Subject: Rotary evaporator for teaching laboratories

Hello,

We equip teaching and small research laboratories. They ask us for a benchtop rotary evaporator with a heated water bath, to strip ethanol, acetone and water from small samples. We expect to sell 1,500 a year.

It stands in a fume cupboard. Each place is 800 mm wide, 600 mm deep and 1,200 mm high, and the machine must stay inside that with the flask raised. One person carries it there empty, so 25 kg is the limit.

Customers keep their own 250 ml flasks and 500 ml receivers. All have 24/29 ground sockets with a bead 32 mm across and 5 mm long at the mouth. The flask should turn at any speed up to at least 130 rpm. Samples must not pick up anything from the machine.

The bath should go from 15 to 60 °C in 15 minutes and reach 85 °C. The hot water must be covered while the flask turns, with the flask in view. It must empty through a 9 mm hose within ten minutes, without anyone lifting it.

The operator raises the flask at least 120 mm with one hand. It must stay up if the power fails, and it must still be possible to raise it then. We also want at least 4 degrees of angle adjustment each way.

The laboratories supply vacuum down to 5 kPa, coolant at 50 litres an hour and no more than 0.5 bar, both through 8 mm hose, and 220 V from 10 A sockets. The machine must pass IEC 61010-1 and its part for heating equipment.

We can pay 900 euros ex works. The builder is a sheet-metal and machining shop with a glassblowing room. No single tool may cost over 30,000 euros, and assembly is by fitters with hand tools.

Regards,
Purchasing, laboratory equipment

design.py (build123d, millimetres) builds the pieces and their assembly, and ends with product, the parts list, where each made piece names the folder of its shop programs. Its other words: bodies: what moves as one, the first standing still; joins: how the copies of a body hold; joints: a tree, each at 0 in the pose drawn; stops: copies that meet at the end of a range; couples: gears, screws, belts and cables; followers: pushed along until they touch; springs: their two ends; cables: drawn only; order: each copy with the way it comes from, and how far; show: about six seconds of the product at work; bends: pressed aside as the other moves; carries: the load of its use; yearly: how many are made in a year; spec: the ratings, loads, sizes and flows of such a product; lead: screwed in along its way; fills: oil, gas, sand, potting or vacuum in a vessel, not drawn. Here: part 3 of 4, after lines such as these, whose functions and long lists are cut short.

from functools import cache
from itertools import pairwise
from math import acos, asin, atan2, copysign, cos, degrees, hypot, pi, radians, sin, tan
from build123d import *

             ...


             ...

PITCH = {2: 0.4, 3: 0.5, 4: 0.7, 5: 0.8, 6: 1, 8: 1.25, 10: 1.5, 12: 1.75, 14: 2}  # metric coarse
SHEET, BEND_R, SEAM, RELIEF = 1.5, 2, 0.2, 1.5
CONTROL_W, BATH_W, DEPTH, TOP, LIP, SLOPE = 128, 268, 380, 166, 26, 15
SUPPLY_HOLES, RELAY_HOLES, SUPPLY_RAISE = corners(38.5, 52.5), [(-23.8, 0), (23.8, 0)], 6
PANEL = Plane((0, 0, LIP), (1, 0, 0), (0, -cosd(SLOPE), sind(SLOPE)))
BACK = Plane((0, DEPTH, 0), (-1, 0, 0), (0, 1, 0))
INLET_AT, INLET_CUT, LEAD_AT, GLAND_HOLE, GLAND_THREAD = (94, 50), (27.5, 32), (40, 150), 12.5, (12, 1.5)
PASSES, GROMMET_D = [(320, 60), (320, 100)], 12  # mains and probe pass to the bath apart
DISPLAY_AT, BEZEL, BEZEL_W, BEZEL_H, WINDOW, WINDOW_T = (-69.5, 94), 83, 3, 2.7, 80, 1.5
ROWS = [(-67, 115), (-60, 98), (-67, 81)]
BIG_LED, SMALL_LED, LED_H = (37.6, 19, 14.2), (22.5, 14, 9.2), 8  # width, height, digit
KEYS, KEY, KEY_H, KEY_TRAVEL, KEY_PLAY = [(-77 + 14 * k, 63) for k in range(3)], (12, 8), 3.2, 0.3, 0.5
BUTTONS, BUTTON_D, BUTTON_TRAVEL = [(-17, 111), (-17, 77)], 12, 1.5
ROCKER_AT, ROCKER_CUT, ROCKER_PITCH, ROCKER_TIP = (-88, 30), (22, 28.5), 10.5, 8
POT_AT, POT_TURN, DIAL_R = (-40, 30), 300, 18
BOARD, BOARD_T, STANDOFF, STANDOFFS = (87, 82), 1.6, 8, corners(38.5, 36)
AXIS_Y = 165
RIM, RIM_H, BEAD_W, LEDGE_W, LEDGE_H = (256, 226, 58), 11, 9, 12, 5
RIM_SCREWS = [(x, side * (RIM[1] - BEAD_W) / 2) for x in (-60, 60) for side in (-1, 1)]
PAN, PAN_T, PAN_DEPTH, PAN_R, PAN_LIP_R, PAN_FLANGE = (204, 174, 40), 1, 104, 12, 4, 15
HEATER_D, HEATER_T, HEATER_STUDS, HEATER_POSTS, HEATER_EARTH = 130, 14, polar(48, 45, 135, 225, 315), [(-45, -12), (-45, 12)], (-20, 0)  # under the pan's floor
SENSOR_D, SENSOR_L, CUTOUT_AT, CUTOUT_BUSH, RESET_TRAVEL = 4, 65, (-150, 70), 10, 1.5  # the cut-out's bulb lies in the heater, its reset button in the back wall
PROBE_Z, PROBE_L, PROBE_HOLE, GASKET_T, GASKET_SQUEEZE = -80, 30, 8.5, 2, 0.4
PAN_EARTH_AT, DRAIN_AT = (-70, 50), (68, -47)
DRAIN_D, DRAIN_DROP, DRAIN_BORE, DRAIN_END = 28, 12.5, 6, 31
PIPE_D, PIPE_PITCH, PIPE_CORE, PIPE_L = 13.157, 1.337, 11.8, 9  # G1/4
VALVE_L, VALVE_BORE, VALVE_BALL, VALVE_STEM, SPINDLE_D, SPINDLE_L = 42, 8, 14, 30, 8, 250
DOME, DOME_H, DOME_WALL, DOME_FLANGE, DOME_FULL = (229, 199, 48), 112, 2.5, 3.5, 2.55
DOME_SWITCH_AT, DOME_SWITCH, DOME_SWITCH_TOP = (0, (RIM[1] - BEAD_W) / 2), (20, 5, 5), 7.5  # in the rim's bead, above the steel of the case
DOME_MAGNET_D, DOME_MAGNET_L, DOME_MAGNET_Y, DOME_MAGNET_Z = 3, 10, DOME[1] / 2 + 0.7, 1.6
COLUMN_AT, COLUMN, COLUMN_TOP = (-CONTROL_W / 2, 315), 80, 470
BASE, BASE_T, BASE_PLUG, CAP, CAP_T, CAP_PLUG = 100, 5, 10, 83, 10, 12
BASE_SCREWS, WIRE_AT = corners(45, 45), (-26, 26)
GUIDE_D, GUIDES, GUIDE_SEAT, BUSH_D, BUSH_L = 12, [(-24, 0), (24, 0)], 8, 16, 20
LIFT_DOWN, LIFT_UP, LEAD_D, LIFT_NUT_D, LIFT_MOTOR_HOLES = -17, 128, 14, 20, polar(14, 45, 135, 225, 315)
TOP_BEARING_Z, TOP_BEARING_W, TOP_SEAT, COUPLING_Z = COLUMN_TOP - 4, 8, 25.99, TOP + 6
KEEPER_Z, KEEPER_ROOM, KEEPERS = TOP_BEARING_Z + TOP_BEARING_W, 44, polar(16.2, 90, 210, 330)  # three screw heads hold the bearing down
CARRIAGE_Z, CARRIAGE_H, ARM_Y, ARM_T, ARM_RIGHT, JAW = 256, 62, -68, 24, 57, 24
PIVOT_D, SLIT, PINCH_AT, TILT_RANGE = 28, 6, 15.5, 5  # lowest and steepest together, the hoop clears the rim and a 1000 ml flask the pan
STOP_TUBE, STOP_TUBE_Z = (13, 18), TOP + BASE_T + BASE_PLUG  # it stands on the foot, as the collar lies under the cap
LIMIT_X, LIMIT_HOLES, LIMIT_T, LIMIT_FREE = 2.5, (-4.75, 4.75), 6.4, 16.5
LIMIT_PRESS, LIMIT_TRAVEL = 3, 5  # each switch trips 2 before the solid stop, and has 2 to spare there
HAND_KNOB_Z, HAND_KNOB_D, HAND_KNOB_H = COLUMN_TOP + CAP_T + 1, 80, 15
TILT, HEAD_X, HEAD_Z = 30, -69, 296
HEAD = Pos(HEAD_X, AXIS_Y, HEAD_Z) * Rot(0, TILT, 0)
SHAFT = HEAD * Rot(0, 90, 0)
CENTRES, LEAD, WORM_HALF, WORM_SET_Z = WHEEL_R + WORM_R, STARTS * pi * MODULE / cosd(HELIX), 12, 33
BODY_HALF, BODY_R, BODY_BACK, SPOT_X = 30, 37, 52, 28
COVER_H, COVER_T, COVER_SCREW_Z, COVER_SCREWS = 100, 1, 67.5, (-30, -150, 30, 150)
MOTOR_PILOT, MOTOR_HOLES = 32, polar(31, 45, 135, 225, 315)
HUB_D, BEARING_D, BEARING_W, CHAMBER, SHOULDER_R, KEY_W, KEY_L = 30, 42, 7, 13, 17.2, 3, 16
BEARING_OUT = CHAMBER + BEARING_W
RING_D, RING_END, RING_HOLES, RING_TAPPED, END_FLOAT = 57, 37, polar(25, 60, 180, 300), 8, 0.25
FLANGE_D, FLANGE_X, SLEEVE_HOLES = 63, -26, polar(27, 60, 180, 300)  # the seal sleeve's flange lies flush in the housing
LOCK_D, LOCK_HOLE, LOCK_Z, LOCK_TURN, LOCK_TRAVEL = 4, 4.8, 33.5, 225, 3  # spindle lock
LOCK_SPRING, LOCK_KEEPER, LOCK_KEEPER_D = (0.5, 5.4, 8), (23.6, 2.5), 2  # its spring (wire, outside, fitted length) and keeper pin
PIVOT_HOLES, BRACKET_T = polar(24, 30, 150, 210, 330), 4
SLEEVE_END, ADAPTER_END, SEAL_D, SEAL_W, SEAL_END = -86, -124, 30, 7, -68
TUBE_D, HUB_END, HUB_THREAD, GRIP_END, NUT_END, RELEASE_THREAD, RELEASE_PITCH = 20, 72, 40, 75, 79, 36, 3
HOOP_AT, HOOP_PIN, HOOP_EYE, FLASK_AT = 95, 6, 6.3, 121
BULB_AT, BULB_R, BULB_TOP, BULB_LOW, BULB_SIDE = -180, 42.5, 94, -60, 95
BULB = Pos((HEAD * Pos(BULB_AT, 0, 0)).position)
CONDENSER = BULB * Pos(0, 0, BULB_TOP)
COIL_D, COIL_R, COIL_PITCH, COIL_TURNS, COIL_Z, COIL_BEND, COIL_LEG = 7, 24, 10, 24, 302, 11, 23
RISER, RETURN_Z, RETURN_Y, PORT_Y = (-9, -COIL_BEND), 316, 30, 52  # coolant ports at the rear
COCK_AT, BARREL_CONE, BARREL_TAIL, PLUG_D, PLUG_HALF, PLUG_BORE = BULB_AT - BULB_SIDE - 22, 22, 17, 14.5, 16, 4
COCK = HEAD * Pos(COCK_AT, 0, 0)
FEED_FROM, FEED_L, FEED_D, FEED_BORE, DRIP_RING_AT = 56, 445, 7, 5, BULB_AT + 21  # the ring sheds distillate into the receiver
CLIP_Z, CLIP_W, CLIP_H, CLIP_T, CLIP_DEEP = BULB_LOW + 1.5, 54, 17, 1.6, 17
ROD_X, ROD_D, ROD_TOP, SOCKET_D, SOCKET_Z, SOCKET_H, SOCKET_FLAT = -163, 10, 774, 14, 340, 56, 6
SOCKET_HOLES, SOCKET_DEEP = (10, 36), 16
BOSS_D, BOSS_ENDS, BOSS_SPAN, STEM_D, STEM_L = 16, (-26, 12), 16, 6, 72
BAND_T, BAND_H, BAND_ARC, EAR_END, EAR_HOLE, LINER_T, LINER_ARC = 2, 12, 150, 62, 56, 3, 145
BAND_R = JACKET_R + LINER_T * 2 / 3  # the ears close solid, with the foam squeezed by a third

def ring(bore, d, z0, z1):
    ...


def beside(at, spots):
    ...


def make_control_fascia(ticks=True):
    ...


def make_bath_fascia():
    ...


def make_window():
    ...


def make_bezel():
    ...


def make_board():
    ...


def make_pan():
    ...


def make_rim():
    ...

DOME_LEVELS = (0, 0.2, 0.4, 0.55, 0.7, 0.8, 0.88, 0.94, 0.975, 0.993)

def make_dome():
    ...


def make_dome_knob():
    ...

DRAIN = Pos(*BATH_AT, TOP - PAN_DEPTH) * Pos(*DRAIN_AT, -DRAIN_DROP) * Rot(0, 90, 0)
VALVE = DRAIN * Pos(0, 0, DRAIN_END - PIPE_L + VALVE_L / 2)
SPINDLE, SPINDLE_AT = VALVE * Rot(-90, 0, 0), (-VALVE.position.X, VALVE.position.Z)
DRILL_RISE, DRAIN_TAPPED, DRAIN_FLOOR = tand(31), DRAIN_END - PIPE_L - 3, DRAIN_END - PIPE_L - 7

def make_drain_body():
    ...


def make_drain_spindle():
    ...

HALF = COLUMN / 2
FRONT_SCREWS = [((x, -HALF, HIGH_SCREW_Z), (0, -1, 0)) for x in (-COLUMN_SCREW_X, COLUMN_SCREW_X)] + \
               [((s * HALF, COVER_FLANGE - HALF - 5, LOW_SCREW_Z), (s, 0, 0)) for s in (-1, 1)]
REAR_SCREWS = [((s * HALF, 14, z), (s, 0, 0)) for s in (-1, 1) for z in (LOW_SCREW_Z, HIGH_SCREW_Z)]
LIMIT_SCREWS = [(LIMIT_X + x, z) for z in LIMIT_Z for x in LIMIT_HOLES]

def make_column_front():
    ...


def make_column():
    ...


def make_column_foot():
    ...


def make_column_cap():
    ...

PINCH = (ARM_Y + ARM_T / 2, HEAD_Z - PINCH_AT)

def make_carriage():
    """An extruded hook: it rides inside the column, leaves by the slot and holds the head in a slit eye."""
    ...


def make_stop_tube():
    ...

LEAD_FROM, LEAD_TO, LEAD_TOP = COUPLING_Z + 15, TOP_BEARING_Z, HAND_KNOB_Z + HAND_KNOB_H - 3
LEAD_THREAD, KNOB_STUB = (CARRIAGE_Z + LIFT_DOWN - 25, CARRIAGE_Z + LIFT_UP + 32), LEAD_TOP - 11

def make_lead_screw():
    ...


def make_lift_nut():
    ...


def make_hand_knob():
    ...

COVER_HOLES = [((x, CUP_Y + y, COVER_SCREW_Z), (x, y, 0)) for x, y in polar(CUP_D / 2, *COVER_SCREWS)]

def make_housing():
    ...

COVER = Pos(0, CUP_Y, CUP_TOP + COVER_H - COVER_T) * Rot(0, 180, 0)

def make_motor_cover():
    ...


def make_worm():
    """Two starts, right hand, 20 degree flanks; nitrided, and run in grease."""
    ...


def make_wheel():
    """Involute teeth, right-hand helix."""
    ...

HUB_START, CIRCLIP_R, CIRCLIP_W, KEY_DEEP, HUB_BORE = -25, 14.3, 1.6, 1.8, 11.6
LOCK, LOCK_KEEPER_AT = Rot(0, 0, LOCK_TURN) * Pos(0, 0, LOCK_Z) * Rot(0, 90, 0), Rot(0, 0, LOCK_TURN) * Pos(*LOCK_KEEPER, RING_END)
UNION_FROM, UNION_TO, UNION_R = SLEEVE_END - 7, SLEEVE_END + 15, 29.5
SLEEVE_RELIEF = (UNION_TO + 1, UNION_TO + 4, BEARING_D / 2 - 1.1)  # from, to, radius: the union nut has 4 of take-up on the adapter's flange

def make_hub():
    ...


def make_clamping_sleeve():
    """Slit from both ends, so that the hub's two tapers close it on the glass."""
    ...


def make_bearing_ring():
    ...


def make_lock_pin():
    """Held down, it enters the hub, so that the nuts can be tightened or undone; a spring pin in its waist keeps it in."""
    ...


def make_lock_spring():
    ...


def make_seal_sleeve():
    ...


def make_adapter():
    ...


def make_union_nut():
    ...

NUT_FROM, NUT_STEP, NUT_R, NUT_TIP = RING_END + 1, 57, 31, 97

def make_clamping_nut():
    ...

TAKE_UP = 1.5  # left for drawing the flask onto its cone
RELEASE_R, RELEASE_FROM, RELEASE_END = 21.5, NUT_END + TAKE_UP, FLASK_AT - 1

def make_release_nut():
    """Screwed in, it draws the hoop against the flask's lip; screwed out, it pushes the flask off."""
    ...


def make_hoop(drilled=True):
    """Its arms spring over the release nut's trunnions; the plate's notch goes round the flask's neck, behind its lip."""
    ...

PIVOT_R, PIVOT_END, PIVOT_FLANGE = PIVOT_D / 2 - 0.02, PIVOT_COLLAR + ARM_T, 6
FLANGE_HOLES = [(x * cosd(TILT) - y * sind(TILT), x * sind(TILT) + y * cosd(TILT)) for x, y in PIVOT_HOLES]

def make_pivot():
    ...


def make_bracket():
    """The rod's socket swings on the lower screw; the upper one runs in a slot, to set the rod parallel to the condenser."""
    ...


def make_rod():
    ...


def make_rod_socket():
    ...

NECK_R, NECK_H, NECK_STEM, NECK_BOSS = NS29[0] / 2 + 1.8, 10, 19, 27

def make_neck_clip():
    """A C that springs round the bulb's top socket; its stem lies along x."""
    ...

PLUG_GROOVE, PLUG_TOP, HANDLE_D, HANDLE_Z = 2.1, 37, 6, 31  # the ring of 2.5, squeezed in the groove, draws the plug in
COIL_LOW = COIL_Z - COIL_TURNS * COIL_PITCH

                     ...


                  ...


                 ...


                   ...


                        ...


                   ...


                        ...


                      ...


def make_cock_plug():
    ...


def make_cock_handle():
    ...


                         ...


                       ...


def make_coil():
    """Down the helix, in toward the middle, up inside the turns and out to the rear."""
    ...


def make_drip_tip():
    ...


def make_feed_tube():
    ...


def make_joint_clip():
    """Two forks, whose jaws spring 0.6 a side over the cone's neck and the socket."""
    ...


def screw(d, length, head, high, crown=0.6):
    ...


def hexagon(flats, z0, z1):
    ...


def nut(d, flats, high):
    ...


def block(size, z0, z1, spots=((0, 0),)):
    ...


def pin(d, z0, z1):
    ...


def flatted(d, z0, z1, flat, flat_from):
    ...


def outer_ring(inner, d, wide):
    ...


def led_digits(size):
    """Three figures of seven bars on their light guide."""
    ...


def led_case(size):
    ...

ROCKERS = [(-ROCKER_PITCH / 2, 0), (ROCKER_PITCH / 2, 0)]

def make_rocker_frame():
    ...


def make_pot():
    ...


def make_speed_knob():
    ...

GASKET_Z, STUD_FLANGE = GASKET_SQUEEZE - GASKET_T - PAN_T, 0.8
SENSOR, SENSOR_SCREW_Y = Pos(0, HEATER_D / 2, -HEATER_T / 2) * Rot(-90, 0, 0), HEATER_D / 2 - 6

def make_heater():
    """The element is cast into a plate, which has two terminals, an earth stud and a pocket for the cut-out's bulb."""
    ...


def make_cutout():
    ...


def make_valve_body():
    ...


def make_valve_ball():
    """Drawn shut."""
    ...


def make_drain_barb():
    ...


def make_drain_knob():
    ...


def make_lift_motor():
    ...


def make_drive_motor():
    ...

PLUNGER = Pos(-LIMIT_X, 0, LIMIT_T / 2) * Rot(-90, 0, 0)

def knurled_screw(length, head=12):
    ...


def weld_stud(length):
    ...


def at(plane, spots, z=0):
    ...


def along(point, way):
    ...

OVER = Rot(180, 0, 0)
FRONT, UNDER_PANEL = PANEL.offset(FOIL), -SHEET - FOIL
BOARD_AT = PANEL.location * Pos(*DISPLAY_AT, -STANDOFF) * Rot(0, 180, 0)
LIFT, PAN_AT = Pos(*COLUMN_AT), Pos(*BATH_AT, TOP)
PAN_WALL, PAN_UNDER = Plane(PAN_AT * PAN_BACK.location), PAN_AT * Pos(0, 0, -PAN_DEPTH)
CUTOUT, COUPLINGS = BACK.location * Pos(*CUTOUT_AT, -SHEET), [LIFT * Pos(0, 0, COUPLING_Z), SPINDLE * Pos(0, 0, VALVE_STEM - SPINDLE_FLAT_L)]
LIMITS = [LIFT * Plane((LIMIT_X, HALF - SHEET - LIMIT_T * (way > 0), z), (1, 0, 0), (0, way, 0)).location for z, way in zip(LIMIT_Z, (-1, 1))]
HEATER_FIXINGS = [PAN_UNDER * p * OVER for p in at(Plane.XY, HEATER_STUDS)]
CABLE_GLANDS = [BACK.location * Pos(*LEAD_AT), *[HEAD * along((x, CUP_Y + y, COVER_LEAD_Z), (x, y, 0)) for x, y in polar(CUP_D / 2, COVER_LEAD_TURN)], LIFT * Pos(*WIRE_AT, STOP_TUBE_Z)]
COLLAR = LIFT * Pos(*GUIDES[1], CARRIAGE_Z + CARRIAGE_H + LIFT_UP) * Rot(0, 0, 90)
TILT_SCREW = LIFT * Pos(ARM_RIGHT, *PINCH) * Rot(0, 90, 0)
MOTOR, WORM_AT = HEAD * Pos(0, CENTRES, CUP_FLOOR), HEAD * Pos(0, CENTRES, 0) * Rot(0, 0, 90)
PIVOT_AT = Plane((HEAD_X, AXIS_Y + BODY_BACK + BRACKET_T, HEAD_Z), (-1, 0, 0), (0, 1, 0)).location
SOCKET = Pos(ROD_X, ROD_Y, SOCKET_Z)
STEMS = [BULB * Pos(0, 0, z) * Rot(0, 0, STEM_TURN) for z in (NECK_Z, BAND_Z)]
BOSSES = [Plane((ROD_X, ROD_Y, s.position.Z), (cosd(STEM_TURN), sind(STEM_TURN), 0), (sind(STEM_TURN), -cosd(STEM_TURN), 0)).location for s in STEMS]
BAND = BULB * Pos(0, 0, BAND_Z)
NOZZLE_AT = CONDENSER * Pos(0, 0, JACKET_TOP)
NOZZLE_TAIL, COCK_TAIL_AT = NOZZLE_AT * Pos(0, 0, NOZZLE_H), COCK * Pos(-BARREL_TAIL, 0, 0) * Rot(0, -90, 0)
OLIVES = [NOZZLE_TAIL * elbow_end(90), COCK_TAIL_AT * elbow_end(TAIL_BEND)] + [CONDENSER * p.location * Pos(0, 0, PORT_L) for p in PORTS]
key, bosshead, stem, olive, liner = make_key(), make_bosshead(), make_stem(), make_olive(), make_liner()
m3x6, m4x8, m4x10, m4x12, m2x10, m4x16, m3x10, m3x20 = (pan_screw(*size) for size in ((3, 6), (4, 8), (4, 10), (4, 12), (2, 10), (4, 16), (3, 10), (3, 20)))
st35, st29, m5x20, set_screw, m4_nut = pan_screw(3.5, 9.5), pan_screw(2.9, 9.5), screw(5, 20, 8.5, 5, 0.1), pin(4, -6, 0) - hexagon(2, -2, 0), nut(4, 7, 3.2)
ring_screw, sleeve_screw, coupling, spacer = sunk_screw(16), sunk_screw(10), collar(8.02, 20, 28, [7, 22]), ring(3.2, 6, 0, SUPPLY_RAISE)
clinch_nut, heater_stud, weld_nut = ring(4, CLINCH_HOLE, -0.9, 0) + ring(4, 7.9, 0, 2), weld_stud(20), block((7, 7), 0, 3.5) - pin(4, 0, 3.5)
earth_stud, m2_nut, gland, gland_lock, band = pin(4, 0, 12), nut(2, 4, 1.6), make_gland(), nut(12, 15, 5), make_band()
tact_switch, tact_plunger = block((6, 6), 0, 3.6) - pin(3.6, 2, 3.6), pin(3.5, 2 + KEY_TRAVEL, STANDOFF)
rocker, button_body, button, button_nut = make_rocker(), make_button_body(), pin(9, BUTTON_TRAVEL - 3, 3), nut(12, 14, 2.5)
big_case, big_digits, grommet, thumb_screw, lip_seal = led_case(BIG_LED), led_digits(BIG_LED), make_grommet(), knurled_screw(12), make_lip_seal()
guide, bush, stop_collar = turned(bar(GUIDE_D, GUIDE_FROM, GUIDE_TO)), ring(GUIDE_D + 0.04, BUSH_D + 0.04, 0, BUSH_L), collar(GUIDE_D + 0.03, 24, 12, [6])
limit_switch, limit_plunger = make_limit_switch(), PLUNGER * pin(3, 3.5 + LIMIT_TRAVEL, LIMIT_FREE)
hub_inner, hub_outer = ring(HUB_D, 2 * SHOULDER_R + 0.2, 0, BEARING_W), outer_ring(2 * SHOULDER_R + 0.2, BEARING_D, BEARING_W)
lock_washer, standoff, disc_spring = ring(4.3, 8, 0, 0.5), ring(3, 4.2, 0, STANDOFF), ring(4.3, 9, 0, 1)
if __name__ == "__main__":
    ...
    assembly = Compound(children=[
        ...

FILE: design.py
        *[p * gland for p in CABLE_GLANDS],  # Cable gland
        *[p * Pos(0, 0, -t) * OVER * gland_lock for p, t in zip(CABLE_GLANDS, (SHEET, COVER_T + 0.6))],  # Gland nut
        *[p * grommet for p in at(Plane.YZ, PASSES, SHEET) + at(BACK, [SPINDLE_AT])],  # Grommet
        PANEL.location * make_control_fascia(),  # Control fascia-1
        PANEL.location * make_bath_fascia(),  # Bath fascia-1
        FRONT.location * make_window(),  # Window-1
        FRONT.location * Pos(*DISPLAY_AT) * make_bezel(),  # Bezel-1
        PANEL.location * Pos(*KEYS[0], -KEY_PLAY) * key,  # Set key-1
        *[p * key for p in at(PANEL, KEYS[1:], -KEY_PLAY)],  # Arrow key
        *[p * OVER * standoff for p in at(PANEL, beside(DISPLAY_AT, STANDOFFS))],  # Standoff
        BOARD_AT * make_board(),  # Control board-1
        *[BOARD_AT * p * m3x6 for p in at(Plane.XY, STANDOFFS, BOARD_T)],  # Board screw
        *[p * big_case for p in at(PANEL, ROWS[::2], -STANDOFF)],  # Large display
        PANEL.location * Pos(*ROWS[0], -STANDOFF) * big_digits,  # Red digits-1
        PANEL.location * Pos(*ROWS[2], -STANDOFF) * big_digits,  # White digits-1
        PANEL.location * Pos(*ROWS[1], -STANDOFF) * led_case(SMALL_LED),  # Small display-1
        PANEL.location * Pos(*ROWS[1], -STANDOFF) * led_digits(SMALL_LED),  # Small digits-1
        *[p * tact_switch for p in at(PANEL, KEYS, -STANDOFF)],  # Tact switch
        *[p * tact_plunger for p in at(PANEL, KEYS, -STANDOFF)],  # Tact plunger
        FRONT.location * Pos(*ROCKER_AT) * make_rocker_frame(),  # Rocker switch-1
        *[p * Rot(ROCKER_TIP, 0, 0) * rocker for p in at(FRONT, beside(ROCKER_AT, ROCKERS))],  # Rocker
        *[p * button_body for p in at(FRONT, BUTTONS)],  # Lift switch
        *[p * button for p in at(FRONT, BUTTONS)],  # Lift button
        *[p * OVER * button_nut for p in at(FRONT, BUTTONS, UNDER_PANEL)],  # Lift switch nut
        FRONT.location * Pos(*POT_AT, UNDER_PANEL) * make_pot(),  # Speed pot-1
        FRONT.location * Pos(*POT_AT, UNDER_PANEL) * Rot(0, 0, 30) * flatted(6, 0, 20, 1.5, 10),  # Pot shaft-1
        FRONT.location * Pos(*POT_AT) * nut(7, 10, 2.5),  # Pot nut-1
        FRONT.location * Pos(*POT_AT, 0.6) * Rot(0, 0, 30) * make_speed_knob(),  # Speed knob-1
        FRONT.location * Pos(*POT_AT, 0.6) * pin(16, 18.5, 19.1),  # Knob cap-1
        PAN_AT * make_pan(),  # Pan-1
        PAN_AT * make_rim(),  # Rim-1
        PAN_AT * Pos(*DOME_SWITCH_AT) * block(DOME_SWITCH[:2], DOME_SWITCH_TOP - DOME_SWITCH[2], DOME_SWITCH_TOP),  # Dome switch-1
        *[PAN_AT * p * OVER * st29 for p in at(Plane.XY, RIM_SCREWS, -SHEET)],  # Rim screw
        PAN_UNDER * make_heater(),  # Heater-1
        *[p * heater_stud for p in HEATER_FIXINGS],  # Heater stud
        *[p * Pos(0, 0, HEATER_T) * disc_spring for p in HEATER_FIXINGS],  # Heater washer
        *[p * Pos(0, 0, HEATER_T + 1) * m4_nut for p in HEATER_FIXINGS],  # Heater nut
        PAN_WALL.location * (pin(5, -PROBE_L, -7) + hexagon(13, -7, GASKET_Z) + pin(8, GASKET_Z, 9) + pin(4, 9, 16)),  # Probe-1
        PAN_WALL.location * ring(8, 14, -PAN_T - GASKET_T, -PAN_T),  # Probe seal-1
        PAN_WALL.location * nut(8, 13, 4),  # Probe nut-1
        PAN_UNDER * Pos(*PAN_EARTH_AT) * OVER * weld_stud(10),  # Weld stud-1
        CUTOUT * make_cutout(),  # Thermal cut-out-1
        CUTOUT * pin(6, 1 + RESET_TRAVEL, 12),  # Reset button-1
        CUTOUT * Pos(0, 0, SHEET) * nut(CUTOUT_BUSH, 16, 5),  # Cut-out nut-1
        PAN_UNDER * SENSOR * pin(SENSOR_D, -SENSOR_L, 0),  # Cut-out bulb-1
        PAN_UNDER * Pos(0, SENSOR_SCREW_Y, -(HEATER_T + SENSOR_D) / 2 - 6) * OVER * set_screw,  # Pocket screw-1
        DRAIN * make_drain_body(),  # Drain body-1
        VALVE * make_valve_body(),  # Drain valve-1
        SPINDLE * make_valve_ball(),  # Drain valve ball-1
        VALVE * Pos(0, 0, VALVE_L / 2) * make_drain_barb(),  # Drain barb-1
        SPINDLE * Pos(0, 0, VALVE_STEM + 1) * make_drain_spindle(),  # Drain spindle-1
        SPINDLE * Pos(0, 0, VALVE_STEM + 1 + SPINDLE_L) * make_drain_knob(),  # Drain knob-1
        PAN_AT * Pos(0, 0, LEDGE_H) * make_dome(),  # Dome-1
        PAN_AT * Pos(0, 0, LEDGE_H + DOME_H * DOME_LEVELS[-1]) * make_dome_knob(),  # Dome knob-1
        PAN_AT * Pos(0, 0, LEDGE_H + (DOME_H - DOME_WALL) * DOME_LEVELS[-1]) * OVER * m4x12,  # Dome screw-1
        PAN_AT * Pos(0, DOME_MAGNET_Y, LEDGE_H + DOME_MAGNET_Z) * Rot(0, 90, 0) * pin(DOME_MAGNET_D, -DOME_MAGNET_L / 2, DOME_MAGNET_L / 2),  # Dome magnet-1
        LIFT * make_column_foot(),  # Column foot-1
        *[LIFT * p * m4x10 for p in at(Plane.XY, BASE_SCREWS, TOP + BASE_T)],  # Column foot screw
        LIFT * Pos(0, 0, TOP) * make_lift_motor(),  # Lift motor-1
        LIFT * Pos(0, 0, TOP) * flatted(8, -10, 20, 3, 5),  # Lift motor shaft-1
        *[LIFT * p * m3x20 for p in at(Plane.XY, LIFT_MOTOR_HOLES, TOP + BASE_T + BASE_PLUG)],  # Lift motor screw, thread lock
        *[p * coupling for p in COUPLINGS],  # Coupling
        *[p * along((9, 0, z), (1, 0, 0)) * set_screw for p in COUPLINGS for z in (7, 22)],  # Coupling screw, thread lock
        *[LIFT * p * guide for p in at(Plane.XY, GUIDES)],  # Guide rod
        LIFT * Pos(*GUIDES[0]) * make_stop_tube(),  # Stop tube-1
        COLLAR * stop_collar,  # Stop collar-1
        COLLAR * along((GUIDE_D / 2 + 6, 0, 6), (1, 0, 0)) * set_screw,  # Collar screw, thread lock-1
        LIFT * make_carriage(),  # Carriage-1
        *[LIFT * p * bush for z in (CARRIAGE_Z, CARRIAGE_Z + CARRIAGE_H - BUSH_L) for p in at(Plane.XY, GUIDES, z)],  # Guide bush
        LIFT * Pos(0, 0, CARRIAGE_Z) * make_lift_nut(),  # Lift nut-1
        LIFT * make_lead_screw(),  # Lead screw-1
        LIFT * make_column_front(),  # Column front-1
        LIFT * make_column(),  # Column-1
        LIFT * make_column_cap(),  # Column cap-1
        *[LIFT * along(*p) * m3x6 for p in FRONT_SCREWS + REAR_SCREWS],  # Column screw
        *[p * limit_switch for p in LIMITS],  # Limit switch
        *[p * limit_plunger for p in LIMITS],  # Limit plunger
        *[LIFT * along((x, HALF, z), (0, 1, 0)) * m2x10 for x, z in LIMIT_SCREWS],  # Limit switch screw
        *[LIFT * along((x, HALF - SHEET - LIMIT_T, z), (0, -1, 0)) * m2_nut for x, z in LIMIT_SCREWS],  # Limit switch nut
        LIFT * Pos(0, 0, TOP_BEARING_Z) * ring(10, 15.1, 0, TOP_BEARING_W),  # Top bearing inner-1
        LIFT * Pos(0, 0, TOP_BEARING_Z) * outer_ring(15.1, 26, TOP_BEARING_W),  # Top bearing outer-1
        *[LIFT * p * m4x8 for p in at(Plane.XY, KEEPERS, KEEPER_Z)],  # Keeper screw, thread lock
        LIFT * Pos(0, 0, KEEPER_Z) * nut(10, 16, 5),  # Top bearing nut, thread lock-1
        LIFT * Pos(0, 0, HAND_KNOB_Z) * make_hand_knob(),  # Hand knob-1
        TILT_SCREW * (screw(8, 80, 13, 8, 0.1) - hexagon(6, 4, 8)),  # Tilt screw-1
        HEAD * make_housing(),  # Gear housing-1
        MOTOR * make_drive_motor(),  # Drive motor-1
        MOTOR * Rot(0, 0, 90) * OVER * flatted(7.98, -10, 25, 3, 10),  # Drive motor shaft-1
        *[MOTOR * p * m4x12 for p in at(Plane.XY, MOTOR_HOLES, 5)],  # Drive motor screw, thread lock
        WORM_AT * make_worm(),  # Worm-1
        WORM_AT * along((9, 0, WORM_SET_Z), (1, 0, 0)) * set_screw,  # Worm set screw, thread lock-1
        HEAD * COVER * make_motor_cover(),  # Motor cover-1
        *[HEAD * along(*p) * m3x6 for p in COVER_HOLES],  # Cover screw
        SHAFT * make_hub(),  # Hub-1
        SHAFT * make_wheel(),  # Worm wheel-1
        SHAFT * Plane.YZ.offset(HUB_D / 2 - KEY_DEEP).location * extrude(SlotOverall(KEY_L, KEY_W, rotation=90), KEY_W),  # Parallel key-1
        *[SHAFT * Pos(0, 0, z) * hub_inner for z in (-BEARING_OUT, CHAMBER)],  # Hub bearing inner
        *[SHAFT * Pos(0, 0, z) * hub_outer for z in (-BEARING_OUT, CHAMBER)],  # Hub bearing outer
        SHAFT * (ring(2 * CIRCLIP_R, 34.4, -BEARING_OUT - 1.5, -BEARING_OUT) - block((10, 3), -25, 0, [(15, 0)])),  # Circlip-1
        SHAFT * make_bearing_ring(),  # Bearing ring-1
        *[SHAFT * p * ring_screw for p in at(Plane.XY, RING_HOLES, RING_END)],  # Bearing ring screw, thread lock
        SHAFT * LOCK * make_lock_pin(),  # Lock pin-1
        SHAFT * LOCK * Pos(0, 0, RING_D / 2) * make_lock_spring(),  # Lock spring-1
        SHAFT * LOCK_KEEPER_AT * pin(LOCK_KEEPER_D, -8, 0),  # Keeper pin-1
        SHAFT * make_seal_sleeve(),  # Seal sleeve-1
        *[SHAFT * p * OVER * sleeve_screw for p in at(Plane.XY, SLEEVE_HOLES, -BODY_HALF)],  # Sleeve screw, thread lock
        SHAFT * make_adapter(),  # Adapter-1
        SHAFT * Pos(0, 0, SEAL_END - 2 * SEAL_W) * lip_seal,  # Main seal-1
        SHAFT * Pos(0, 0, SEAL_END - SEAL_W) * lip_seal,  # Lip seal-1
        SHAFT * make_union_nut(),  # Union nut-1
        SHAFT * make_clamping_sleeve(),  # Clamping sleeve-1
        SHAFT * make_clamping_nut(),  # Clamping nut-1
        SHAFT * make_release_nut(),  # Release nut-1
        SHAFT * Pos(0, 0, HOOP_AT) * make_hoop(),  # Flask hoop-1
        *[SHAFT * Pos(0, 0, HOOP_AT) * Rot(a, 0, 0) * Pos(0, 0, RELEASE_R - 0.15) * ring(6.4, 12, 0, 0.68) for a in (90, -90)],  # Wave washer
        HEAD * Plane.XZ.offset(-BODY_BACK - BRACKET_T).location * make_bracket(),  # Rod bracket-1
        PIVOT_AT * make_pivot(),  # Pivot-1
        *[PIVOT_AT * p * m5x20 for p in at(Plane.XY, FLANGE_HOLES, PIVOT_FLANGE)],  # Pivot screw
        SOCKET * make_rod_socket(),  # Rod socket-1
        SOCKET * along((0, SOCKET_FLAT + BRACKET_T, SOCKET_HOLES[0]), (0, 1, 0)) * m4x16,  # Rod socket screw-1
        SOCKET * along((0, SOCKET_FLAT + BRACKET_T, SOCKET_HOLES[1]), (0, 1, 0)) * knurled_screw(16, 20),  # Rod thumb screw-1
        SOCKET * Pos(0, 0, SOCKET_H) * make_rod(),  # Support rod-1
        *[p * bosshead for p in BOSSES],  # Bosshead
        *[p * q * thumb_screw for p in BOSSES for q in (Pos(0, 0, ROD_D / 2 + 12), Pos(0, 0, -BOSS_SPAN - STEM_D / 2 - 12) * OVER)],  # Thumb screw
        *[p * Pos(r, 0, 0) * Rot(0, 90, 0) * stem for p, r in zip(STEMS, (NECK_STEM, BAND_R + BAND_T))],  # Clamp stem
        STEMS[0] * make_neck_clip(),  # Neck clip-1
        *[BAND * Rot(0, 0, a) * band for a in (0, 180)],  # Clamp band
        *[BAND * Rot(0, 0, a) * liner for a in (0, 180)],  # Band liner
        *[BAND * along((x, BAND_T, 0), (0, 1, 0)) * weld_nut for x in (-EAR_HOLE, EAR_HOLE)],  # Band nut
        BAND * along((-EAR_HOLE, -BAND_T, 0), (0, -1, 0)) * knurled_screw(8),  # Band thumb screw-1
        BAND * along((EAR_HOLE, -BAND_T, 0), (0, -1, 0)) * m4x8,  # Band screw-1
        SHAFT * make_vapour_tube(),  # Vapour tube-1
        SHAFT * Pos(0, 0, FLASK_AT) * OVER * make_flask(),  # Evaporating flask-1
        BULB * make_bulb(),  # Four-way bulb-1
        BULB * Pos(0, 0, BULB_LOW) * make_receiver(),  # Receiver-1
        BULB * Pos(0, 0, CLIP_Z) * make_joint_clip(),  # Joint clip-1
        CONDENSER * make_jacket(),  # Condenser jacket-1
        CONDENSER * make_coil(),  # Condenser coil-1
        CONDENSER * Pos(5, RISER[1], COIL_LOW - COIL_D / 2) * make_drip_tip(),  # Drip tip-1
        CONDENSER * make_jacket_head(),  # Condenser head-1
        NOZZLE_AT * make_nozzle(),  # Vacuum nozzle-1
        NOZZLE_TAIL * make_nozzle_elbow(),  # Nozzle elbow-1
        COCK * make_cock_body(),  # Cock body-1
        COCK_TAIL_AT * make_cock_elbow(),  # Cock elbow-1
        *[p * olive for p in OLIVES],  # Hose olive
        COCK * make_cock_plug(),  # Cock plug-1
        COCK * Pos(0, 0, HANDLE_Z) * Rot(0, 90, 0) * make_cock_handle(),  # Cock handle-1
        COCK * Pos(0, 0, -PLUG_HALF - PLUG_GROOVE / 2) * Torus(5.65, 1.25),  # Plug ring-1
        COCK * Pos(FEED_FROM + 1, 0, 0) * Rot(0, 90, 0) * make_feed_tube(),  # Feed tube-1
        SHAFT * Pos(0, 0, DRIP_RING_AT) * ring(FEED_D - 0.08, 14, 0, 2),  # Drip ring-1
    ])


# ---------------------------------------------------------------- the product

def xyz(place, *point):
    return [round(v, 3) for v in (place * Pos(*point or (0, 0, 0))).position]


def way(place, *direction):
    return [round(v, 6) for v in (place * Pos(*direction)).position - place.position]


def some(name, *numbers):
    return [f"{name}-{k}" for k in (numbers if numbers[1:] else range(1, numbers[0] + 1))]


def one(*names):
    return [f"{name}-1" for name in names]


def thread(male, d, pitch, z0, z1, x=0, y=0):
    return {"male": male, "d": d, "pitch": pitch, "from": [x, y, z0], "to": [x, y, z1]}


def cross_thread(d, x0, x1, y, z):
    return {"male": False, "d": d, "pitch": PITCH[d], "from": [x0, y, z], "to": [x1, y, z]}


def made(material, finish, **more):
    return {"material": material, "finish": finish, **more}


def unit(name, material, finish, grams, **more):
    return {"bought": name, "material": material, "finish": finish, "grams": grams, **more}


def joint(name, kind, on, place, axis, span=None, **more):
    return {"name": name, "type": kind, "on": on, "moves": name, "at": xyz(place), "axis": way(place, *axis), **({"range": span} if span else {}), **more}


def put(names, direction=None, travel=0, **more):
    return {"put": [names] if isinstance(names, str) else names, **({"from": list(direction), "travel": travel} if direction else {}), **more}


def group(name, steps, direction=None, travel=0, **more):
    return [{"group": name, "steps": steps}, put("@" + name, direction, travel, **more)]


def cable(d, colour, *points, moving=0):
    """A lead through these points; the first `moving` of them ride on the head."""
    points = [Vector(*p) for p in points]
    ways = [(b - a).normalized() for a, b in zip(points[:1] + points[:-1], points[1:] + points[-1:])]
    return {"d": d, "finish": f"{colour} plastic", "through": [["tilt" if k < moving else "frame", xyz(Pos(p)), xyz(Pos(u))] for k, (p, u) in enumerate(zip(points, ways))]}


def terminal(place, point, out, length=12):
    """The way from a terminal: its end, and a straight length off it."""
    return [xyz(place, *point), xyz(place, *(Vector(point) + Vector(out) * length))]


def act(name, joint, span, grip, place, by, curve, **more):
    return {"act": name, "joint": joint, "from": span[0], "to": span[1], "grip": grip, "at": place, "by": by, "curve": curve, "source": "worked", **more}


X, Y, Z = (1, 0, 0), (0, 1, 0), (0, 0, 1)
NX, NY, NZ = (-1, 0, 0), (0, -1, 0), (0, 0, -1)
OUT, IN = way(PANEL.location, *Z), way(PANEL.location, *NZ)
DOWNSTREAM, UPSTREAM, UP_MOTOR, STEM_WAY, LOCK_WAY = way(HEAD, *X), way(HEAD, *NX), way(HEAD, *Z), way(STEMS[0], *X), way(SHAFT * LOCK, *Z)
STEEL, STAINLESS, ALU, GLASS, NYLON = "steel DC01", "stainless steel 304", "aluminium 6061-T6", "borosilicate glass 3.3", "PA6-GF30"
WHITE, BROWN = "#f2f0ea paint", "#3a2a26 plastic"
MADE = {
    "Control case": made(STEEL, WHITE), "Bath case": made(STEEL, WHITE), "Floor plate": made("galvanised steel DX51D", "zinc steel"),
    "Control fascia": made("PC", "#2b2e38 plastic"), "Bath fascia": made("PC", "#1d1d1d plastic"), "Window": made("PET", "#15161a clear"), "Bezel": made("ABS", "#b9bcc0 plastic"),
    "Set key": made("ABS", "#e2704f plastic", folder="key"), "Arrow key": made("ABS", "#2f7fc0 plastic", folder="key"), "Control board": made("FR4", "black plastic"),
    "Pan": made(STAINLESS, "#4a4650 paint"),
    "Rim": made("bakelite", "black plastic"), "Dome": made("PMP", "clear"), "Dome knob": made("PMP", "clear"),
    "Drain body": made(STAINLESS, "stainless steel", threads=[thread(False, PIPE_D, PIPE_PITCH, DRAIN_TAPPED, DRAIN_END)]), "Drain spindle": made("stainless steel 303", "stainless steel"),
    "Case gasket": made("foam", "#b9b9b4 rubber"),  # closed-cell EPDM, self-adhesive
    "Column foot": made(ALU, "aluminium", threads=[thread(False, *GLAND_THREAD, TOP, STOP_TUBE_Z, *WIRE_AT)]),
    "Column cap": made(ALU, WHITE), "Column front": made(STEEL, WHITE), "Column": made(STEEL, WHITE),
    "Carriage": made("aluminium 6063-T6", "#4b4b50 aluminium"), "Hand knob": made("ABS", "black plastic"),

    "Lead screw": made("steel C45", "zinc steel", threads=[thread(True, LEAD_D, 2, *LEAD_THREAD), thread(True, 10, 1.5, LEAD_TO + 7, KNOB_STUB - 1)]),
    "Lift nut": made("bronze CuSn12", "bronze", threads=[thread(False, LEAD_D, 2, -4, 22)]),
    "Gear housing": made("aluminium A356", "#35332f paint"), "Motor cover": made("aluminium 5052-H32", WHITE), "Worm": made("alloy steel 42CrMo4", "blackened steel"), "Worm wheel": made("bronze CuSn12", "bronze"),
    "Hub": made("stainless steel 303", "stainless steel", threads=[thread(True, HUB_THREAD, 2, 58, HUB_END)]), "Bearing ring": made(ALU, "aluminium"),
    "Seal sleeve": made("stainless steel 303", "stainless steel", threads=[thread(True, BEARING_D, 1.5, SLEEVE_END, SLEEVE_RELIEF[0])]), "Adapter": made("PTFE", "white plastic"),
    "Union nut": made(NYLON, "black plastic", threads=[thread(False, BEARING_D, 1.5, SLEEVE_END - 4, UNION_TO)]), "Clamping sleeve": made("acetal (POM)", "white plastic", flexible=True),
    "Clamping nut": made(NYLON, BROWN, threads=[thread(False, HUB_THREAD, 2, NUT_STEP - 3, GRIP_END), thread(True, RELEASE_THREAD, RELEASE_PITCH, NUT_END, NUT_TIP)]),
    "Release nut": made(NYLON, BROWN, threads=[thread(False, RELEASE_THREAD, RELEASE_PITCH, RELEASE_FROM, NUT_TIP + 4)]), "Flask hoop": made(NYLON, BROWN),
    "Lock pin": made("stainless steel 303", "stainless steel"),
    "Rod bracket": made(STAINLESS, "stainless steel"), "Pivot": made("free-cutting steel 11SMnPb30", "zinc steel"),
    "Rod socket": made("stainless steel 303", "stainless steel"), "Support rod": made("stainless steel 303", "stainless steel"), "Bosshead": made("stainless steel 303", "stainless steel"),
    "Clamp stem": made(STAINLESS, "stainless steel"), "Neck clip": made("acetal (POM)", "#303236 plastic"),
    "Clamp band": made(STAINLESS, "stainless steel"), "Band liner": made("foam", "black rubber"),  # closed-cell EPDM
    "Joint clip": made("acetal (POM)", "#9c1f14 plastic", flexible=True), "Feed tube": made("FEP", "clear", flexible=True),
    **{name: made(GLASS, "clear") for name in ("Vapour tube", "Evaporating flask", "Four-way bulb", "Receiver", "Condenser jacket", "Condenser coil", "Drip tip", "Condenser head",
                                               "Vacuum nozzle", "Nozzle elbow", "Cock body", "Cock elbow", "Hose olive")},
    "Cock plug": made("PTFE", "white plastic"), "Cock handle": made("stainless steel 303", "stainless steel"),
    "Lock spring": made(STAINLESS, "stainless steel"), "Stop tube": made("aluminium 6063-T6", "aluminium"),
}
STANDARD = {
    "TAPPING 3.5x9.5": ["Case screw", "Floor screw"], "TAPPING 2.9x9.5": ["Rim screw"], "ISO7045 M2x10": ["Limit switch screw"], "ISO4032 M2": ["Limit switch nut"],
    "ISO7045 M3x10": ["Supply screw"],  # the supply lets a screw in by 3 at most
    "ISO7045 M3x6": ["Board screw", "Column screw", "Cover screw"], "ISO7045 M3x20": ["Lift motor screw, thread lock"], "ISO7045 M4x8": ["Foot screw", "Relay screw", "Keeper screw, thread lock", "Band screw"],
    "ISO7045 M4x10": ["Column foot screw"], "ISO7045 M4x12": ["Drive motor screw, thread lock"], "ISO7045 M4x16": ["Rod socket screw"], "ISO4762 M5x20": ["Pivot screw"], "ISO4762 M8x80": ["Tilt screw"],
    "ISO10642 M3x16": ["Bearing ring screw, thread lock"], "ISO10642 M3x10": ["Sleeve screw, thread lock"],
    "ISO4026 M4x6": ["Coupling screw, thread lock", "Collar screw, thread lock", "Worm set screw, thread lock", "Pocket screw"], "ISO4032 M4": ["Earth nut", "Heater nut"],
    "ISO4035 M10x1": ["Cut-out nut"], "ISO4035 M8x1": ["Probe nut"], "ISO4035 M10": ["Top bearing nut, thread lock"], "STUD M4x12": ["Earth stud"], "STANDOFF M3x8": ["Standoff"],
    "CLINCH M4": ["Clinch nut"], "BEARING 6000": ["Top bearing inner", "Top bearing outer"],
}
LED_LARGE, LED_SMALL = "LED display, 3 digits of 14.2 mm, common cathode", "LED display, 3 digits of 9.2 mm, common cathode"
TACT, TWIN_ROCKER, PUSH = "tact switch 6 x 6 x 8, 2.5 N", "twin lit rocker switch 33 x 25, green, 2 x 16 A, 230 V", "stainless push button M12, momentary, 3 N, 36 V 2 A"
POT, LIMIT = "panel potentiometer 10k linear, 300 degrees, 6 mm D shaft, M7 bush", "microswitch 20 x 10 with sprung overtravel plunger, trips at 1 mm of 5, changeover, 5 A"
LIFT_MOTOR, DRIVE_MOTOR = "DC planetary gear motor 36 x 90, 19:1, 24 V 24 W, 300 rpm, 0.6 N m, suppressed", "DC motor 52 mm, flanged, 24 V 40 W, 3000 rpm, 0.13 N m, suppressed, with pulse output"
HUB_BEARING, KNOB = "thin section bearing 30 x 42 x 7, radial, sealed both sides, 2.9 kN", "push-on control knob 20 with metal cap, skirt 28, 6 mm D shaft"
GLAND = "cable gland M12 x 1.5 with locknut, cable 3.5 to 7 mm, nylon"
LIMITER, BALL_VALVE = "capillary thermostat cut-out with hand reset, 170 C, opens when hot, 16 A, M10x1 bush", "mini ball valve G1/4, male to female, PTFE seats, 120 C, 8 mm D stem"
UNITS = {
    "Foot": unit("rubber foot 20 x 10 with steel washer, screw hole M4, 9 kg", "rubber", "black rubber", 3), "Grommet": unit("push-in rubber grommet for a 12 mm hole, 12 x 8, 1.5 mm panel", "rubber", "black rubber", 1),
    "Cable gland": unit(GLAND, "PA6", "black plastic", 4, threads=[thread(True, 12, 1.5, -8, 0)]), "Gland nut": unit(GLAND, "PA6", "black plastic", 0.6, threads=[thread(False, 12, 1.5, 0, 5)]),
    "Wave washer": unit("light wave spring washer 6.4 x 12, 0.15 strip, free height 1.2, 20 N at 0.5", "stainless steel 301", "stainless steel", 0.1),
    "Power supply": unit("enclosed power supply unit, 85 to 264 V in, 24 V 108 W out, 129 x 97 x 30", "aluminium", "aluminium", 340, threads=[thread(False, 3, 0.5, 0, 3, *p) for p in SUPPLY_HOLES]),
    "Heater relay": unit("solid state relay 25 A, 24 to 380 V AC, control 3 to 32 V DC", "aluminium", "white plastic", 103),
    "Mains inlet": unit("IEC appliance inlet C14, 10 A, with fuse T 6.3 A, snap-in, 1.5 mm panel", "PA6", "black plastic", 17),
    "Large display": unit(LED_LARGE, "PBT", "black plastic", 5), "Red digits": unit(LED_LARGE, "epoxy", "red, lit", 1), "White digits": unit(LED_LARGE, "epoxy", "white, lit", 1),
    "Small display": unit(LED_SMALL, "PBT", "black plastic", 2), "Small digits": unit(LED_SMALL, "epoxy", "white, lit", 0.5),
    "Tact switch": unit(TACT, "PBT", "black plastic", 0.3), "Tact plunger": unit(TACT, "PBT", "black plastic", 0.1),
    "Rocker switch": unit(TWIN_ROCKER, "PA6", "black plastic", 14), "Rocker": unit(TWIN_ROCKER, "PC", "#0f8a3c plastic", 1.5),
    "Lift switch": unit(PUSH, STAINLESS, "stainless steel", 7, threads=[thread(True, 12, 0.75, -12, 0)]), "Lift button": unit(PUSH, STAINLESS, "stainless steel", 1),
    "Lift switch nut": unit(PUSH, "brass", "nickel", 1.5, threads=[thread(False, 12, 0.75, 0, 2.5)]),
    "Speed pot": unit(POT, "steel", "zinc steel", 6.5, threads=[thread(True, 7, 0.75, 1, 7)]), "Pot shaft": unit(POT, "aluminium", "aluminium", 1.6),
    "Pot nut": unit(POT, "brass", "nickel", 0.8, threads=[thread(False, 7, 0.75, 0, 2.5)]),
    "Speed knob": unit(KNOB, "ABS", "black plastic", 6), "Knob cap": unit(KNOB, "aluminium", "aluminium", 0.3),
    "Heater": unit("cast aluminium heating plate 220 V 1000 W, 130 x 14, with sensor pocket and earth stud", "aluminium", "aluminium", 520,
                   threads=[thread(True, 4, 0.7, -HEATER_T - 10, -HEATER_T, *HEATER_EARTH), thread(False, 4, 0.7, -HEATER_T, -(HEATER_T + SENSOR_D) / 2, 0, SENSOR_SCREW_Y)]),
    "Heater washer": unit("conical washer 4.3 x 9 x 1, DIN 6796, stainless", "stainless steel 301", "stainless steel", 0.4), "Probe seal": unit("flat sealing ring 8 x 14 x 2, silicone", "silicone", "white rubber", 0.3),
    "Probe": unit("temperature probe NTC 10k, 5 x 30, M8x1, cable, 125 C", STAINLESS, "stainless steel", 13, threads=[thread(True, 8, 1, GASKET_Z, 9)]),
    "Lock washer": unit("toothed lock washer 4.3 x 8, DIN 6797 A, stainless", STAINLESS, "stainless steel", 0.1),
    "Weld stud": unit("weld stud M4x10, stainless", STAINLESS, "stainless steel", 1, threads=[thread(True, 4, 0.7, STUD_FLANGE, 10)]),
    "Heater stud": unit("weld stud M4x20, stainless", STAINLESS, "stainless steel", 2, threads=[thread(True, 4, 0.7, STUD_FLANGE, 20)]),
    "Thermal cut-out": unit(LIMITER, "steatite", "zinc steel", 55, threads=[thread(True, CUTOUT_BUSH, 1, 0, 9)]), "Reset button": unit(LIMITER, "PBT", "red plastic", 0.4),
    "Cut-out bulb": unit("sensing phial 4 x 65 of the thermostat cut-out, 170 C, on its capillary", STAINLESS, "stainless steel", 4),
    "Drain valve": unit(BALL_VALVE, "brass", "nickel", 62, threads=[thread(True, PIPE_D, PIPE_PITCH, -VALVE_L / 2, PIPE_L - VALVE_L / 2), thread(False, PIPE_D, PIPE_PITCH, VALVE_L / 2 - PIPE_L - 1, VALVE_L / 2)]),
    "Drain valve ball": unit(BALL_VALVE, "brass", "chrome", 15), "Drain knob": unit("push-on wing knob 40, 8 mm D shaft", "PA6", "black plastic", 5),
    "Drain barb": unit("hose barb fitting G1/4, hose 9 mm, straight, brass", "brass", "brass", 23, threads=[thread(True, PIPE_D, PIPE_PITCH, -8, 0)]),
    "Supply spacer": unit("round spacer M3 x 6, bore 3.2, outside 6, aluminium", "aluminium", "aluminium", 0.3), "Drip ring": unit("PTFE washer 6.9 x 14 x 2", "PTFE", "white plastic", 0.5),
    "Keeper pin": unit("coiled spring pin 2 x 8, ISO 8750, stainless", "stainless steel 301", "stainless steel", 0.15),
    "Lift motor": unit(LIFT_MOTOR, "steel", "steel", 360, threads=[thread(False, 3, 0.5, -7, 0, *p) for p in LIFT_MOTOR_HOLES]), "Lift motor shaft": unit(LIFT_MOTOR, "steel C45", "steel", 11),
    "Coupling": unit("set screw coupling 8 x 8, 20 x 28", "aluminium", "aluminium", 20, threads=[cross_thread(4, 4, 10, 0, z) for z in (7, 22)]),
    "Guide rod": unit("hardened and ground shaft 12 h6 x 293, chromed", "steel C45", "chrome", 260), "Guide bush": unit("sintered bronze bush 12 x 16 x 20", "sintered bronze", "bronze", 12),
    "Stop collar": unit("shaft collar 12 x 24 x 12, M4", "steel", "blackened steel", 31, threads=[cross_thread(4, 6, 12, 0, 6)]),
    "Limit switch": unit(LIMIT, "PBT", "black plastic", 1.6), "Limit plunger": unit(LIMIT, "PBT", "red plastic", 0.02),
    "Drive motor": unit(DRIVE_MOTOR, "steel", "blackened steel", 750), "Drive motor shaft": unit(DRIVE_MOTOR, "steel C45", "steel", 14),
    "Parallel key": unit("round-ended key 3 x 3 x 16, DIN 6885 A", "steel C45", "steel", 1), "Circlip": unit("snap ring without lugs 30 x 1.5, for a DIN 471 groove", "spring steel", "blackened steel", 3, flexible=True),
    "Hub bearing inner": unit(HUB_BEARING, "bearing steel 100Cr6", "steel", 10), "Hub bearing outer": unit(HUB_BEARING, "bearing steel 100Cr6", "steel", 16),
    "Main seal": unit("spring-loaded rotary lip seal 20 x 30 x 7, graphite-filled PTFE", "PTFE", "black plastic", 4, flexible=True),
    "Lip seal": unit("rotary shaft seal 20 x 30 x 7, FKM, stainless spring", "rubber FKM", "#4a3028 rubber", 4),
    "Thumb screw": unit("knurled thumb screw M4 x 12, plastic head 13 x 7", "steel", "black plastic", 2.5, threads=[thread(True, 4, 0.7, -12, 0)]),
    "Rod thumb screw": unit("knurled thumb screw M4 x 16, plastic head 21 x 7", "steel", "black plastic", 5, threads=[thread(True, 4, 0.7, -16, 0)]),
    "Band thumb screw": unit("knurled thumb screw M4 x 8, stainless head 13 x 7", STAINLESS, "stainless steel", 7, threads=[thread(True, 4, 0.7, -8, 0)]),
    "Band nut": unit("square weld nut DIN 928 M4, stainless", STAINLESS, "stainless steel", 1, threads=[thread(False, 4, 0.7, 0, 3.5)]),
    "Plug ring": unit("O-ring 8.5 x 2.5, FKM", "rubber FKM", "#d8d8d8 rubber", 0.3),
    "Dome screw": unit("pan head screw M4 x 12, stainless", STAINLESS, "stainless steel", 2.2, threads=[thread(True, 4, 0.7, -12, 0)]),
    "Dome switch": unit("sealed reed switch 20 x 5 x 5 with leads, closed by a magnet, 24 V, 100 C", "PBT", "black plastic", 1),
    "Dome magnet": unit("rod magnet 3 x 10, PTFE-coated, magnetised lengthwise", "PTFE", "white plastic", 0.4),
}
KEY_NAMES, KEY_CAPS = ["set key", "down key", "up key"], ["Set key-1", "Arrow key-1", "Arrow key-2"]
BUTTON_NAMES, ROCKER_NAMES, LIMIT_NAMES = ["raise button", "lower button"], ["power rocker", "heat rocker"], ["low limit", "high limit"]
FLOOR_NUTS = some("Clinch nut", *range(5, 11))
CONDENSER_GLASS = one("Condenser jacket", "Condenser coil", "Drip tip", "Condenser head") + some("Hose olive", 3, 4)
HOOP_OPEN, FLASK_OFF, LEAD_TURN, DOME_WAY = 100, 36, -360 / PITCH[LEAD_D], (sind(15), 0, cosd(15))  # once off its cone, the flask is slipped off the feed tube by hand
RELEASE_IN, DRAIN_OPEN = -360 * TAKE_UP / RELEASE_PITCH, 90

BODIES = {
    "frame": [],
    "lead": one("Lead screw", "Coupling", "Lift motor shaft", "Top bearing inner", "Top bearing nut, thread lock", "Hand knob") + some("Coupling screw, thread lock", 2),
    "lift": one("Carriage", "Lift nut") + some("Guide bush", 4),
    "tilt screw": one("Tilt screw"),
    "tilt": one("Gear housing", "Drive motor", "Motor cover", "Bearing ring", "Seal sleeve", "Adapter", "Union nut", "Rod bracket", "Pivot", "Rod socket", "Support rod", "Neck clip", "Main seal", "Lip seal",
                "Keeper pin", "Lock spring", "Rod socket screw", "Rod thumb screw", "Drip ring",
                "Band thumb screw", "Band screw", "Four-way bulb", "Vacuum nozzle", "Nozzle elbow", "Cock body", "Cock elbow", "Feed tube") + ["Cable gland-2", "Gland nut-2"] + CONDENSER_GLASS
    + [copy for name, n in (("Drive motor screw, thread lock", 4), ("Cover screw", 4), ("Hub bearing outer", 2), ("Bearing ring screw, thread lock", 3), ("Pivot screw", 4), ("Sleeve screw, thread lock", 3),
                            ("Bosshead", 2), ("Thumb screw", 4), ("Clamp stem", 2), ("Clamp band", 2), ("Band nut", 2), ("Band liner", 2), ("Hose olive", 2)) for copy in some(name, n)],
    "worm": one("Worm", "Worm set screw, thread lock", "Drive motor shaft"),
    "spin": one("Hub", "Worm wheel", "Parallel key", "Circlip", "Clamping sleeve", "Clamping nut", "Vapour tube") + some("Hub bearing inner", 2),
    "release": one("Release nut") + some("Wave washer", 2), "hoop": one("Flask hoop"), "flask": one("Evaporating flask"), "cock": one("Cock plug", "Cock handle", "Plug ring"),
    "clip": one("Joint clip"), "receiver": one("Receiver"), "dome": one("Dome", "Dome knob", "Dome screw", "Dome magnet"), "speed": one("Speed knob", "Knob cap", "Pot shaft"), "spindle lock": one("Lock pin"), "reset": one("Reset button"),
    "drain": one("Drain valve ball", "Drain spindle", "Drain knob") + ["Coupling-2"] + some("Coupling screw, thread lock", 3, 4),
    **{name: [cap, f"Tact plunger-{k}"] for k, (name, cap) in enumerate(zip(KEY_NAMES, KEY_CAPS), 1)},
    **{name: [f"{piece}-{k}"] for names, piece in ((BUTTON_NAMES, "Lift button"), (ROCKER_NAMES, "Rocker"), (LIMIT_NAMES, "Limit plunger")) for k, name in enumerate(names, 1)},
}
JOINTS = [
    joint("lead", "hinge", "frame", LIFT * Pos(0, 0, TOP_BEARING_Z), Z, [LIFT_UP * LEAD_TURN, LIFT_DOWN * LEAD_TURN]),
    joint("lift", "slide", "frame", LIFT * Pos(0, 0, HEAD_Z), Z, [LIFT_DOWN, LIFT_UP]),
    joint("tilt screw", "screw", "lift", TILT_SCREW, Z, [0, 15 * 360], pitch=PITCH[8], comes_out=True),
    joint("tilt", "hinge", "lift", HEAD * Pos(0, COLUMN_AT[1] + PINCH[0] - AXIS_Y, 0), Y, [-TILT_RANGE, TILT_RANGE], after={"tilt screw": 180}, holds_by=["Carriage-1", "Pivot-1"]),
    joint("worm", "hinge", "tilt", WORM_AT, Z),
    joint("spin", "hinge", "tilt", SHAFT, Z),
    joint("release", "screw", "spin", SHAFT * Pos(0, 0, HOOP_AT), Z, [RELEASE_IN, 6 * 360], pitch=RELEASE_PITCH, comes_out=True, after={"hoop": 60}),
    joint("hoop", "hinge", "release", SHAFT * Pos(0, 0, HOOP_AT), NY, [0, HOOP_OPEN], holds_by=["Wave washer-1", "Flask hoop-1"]),
    joint("flask", "slide", "spin", SHAFT * Pos(0, 0, FLASK_AT), Z, [0, FLASK_OFF], loose=True, after={"dome": 300, "lead": LIFT_UP * LEAD_TURN, "lift": LIFT_UP, "hoop": 60}, holds_by=["Evaporating flask-1", "Vapour tube-1"]),
    joint("cock", "hinge", "tilt", COCK, Z, holds_by=["Plug ring-1", "Cock body-1"]),
    joint("clip", "slide", "tilt", BULB * Pos(0, 0, CLIP_Z), NY, [0, 30], loose=True, holds_by=["Joint clip-1", "Receiver-1"]),
    joint("receiver", "slide", "tilt", BULB * Pos(0, 0, BULB_LOW), NZ, [0, 32], loose=True, after={"clip": 30}, holds_by=["Joint clip-1", "Receiver-1"]),
    joint("dome", "slide", "frame", PAN_AT, DOME_WAY, [0, 300], loose=True),
    joint("spindle lock", "slide", "tilt", SHAFT * LOCK * Pos(0, 0, LOCK_KEEPER[0]), NZ, [0, LOCK_TRAVEL]),
    joint("drain", "hinge", "frame", SPINDLE, Z, [0, DRAIN_OPEN], holds_by=["Drain valve ball-1", "Drain valve-1"]),
    joint("reset", "slide", "frame", CUTOUT, NZ, [0, RESET_TRAVEL]),
    joint("speed", "hinge", "frame", FRONT.location * Pos(*POT_AT), Z, [0, POT_TURN], holds_by=["Pot shaft-1", "Speed pot-1"]),
    *[joint(name, "slide", "frame", p, NZ, [0, KEY_TRAVEL]) for name, p in zip(KEY_NAMES, at(PANEL, KEYS))],
    *[joint(name, "slide", "frame", p, NZ, [0, BUTTON_TRAVEL]) for name, p in zip(BUTTON_NAMES, at(FRONT, BUTTONS))],
    *[joint(name, "hinge", "frame", p, NX, [0, 2 * ROCKER_TIP], holds_by=[f"Rocker-{k}", "Rocker switch-1"]) for k, (name, p) in enumerate(zip(ROCKER_NAMES, at(FRONT, beside(ROCKER_AT, ROCKERS))), 1)],
    *[joint(name, "slide", "frame", p * PLUNGER * Pos(0, 0, LIMIT_FREE), NZ, [0, LIMIT_TRAVEL]) for name, p in zip(LIMIT_NAMES, LIMITS)],
]
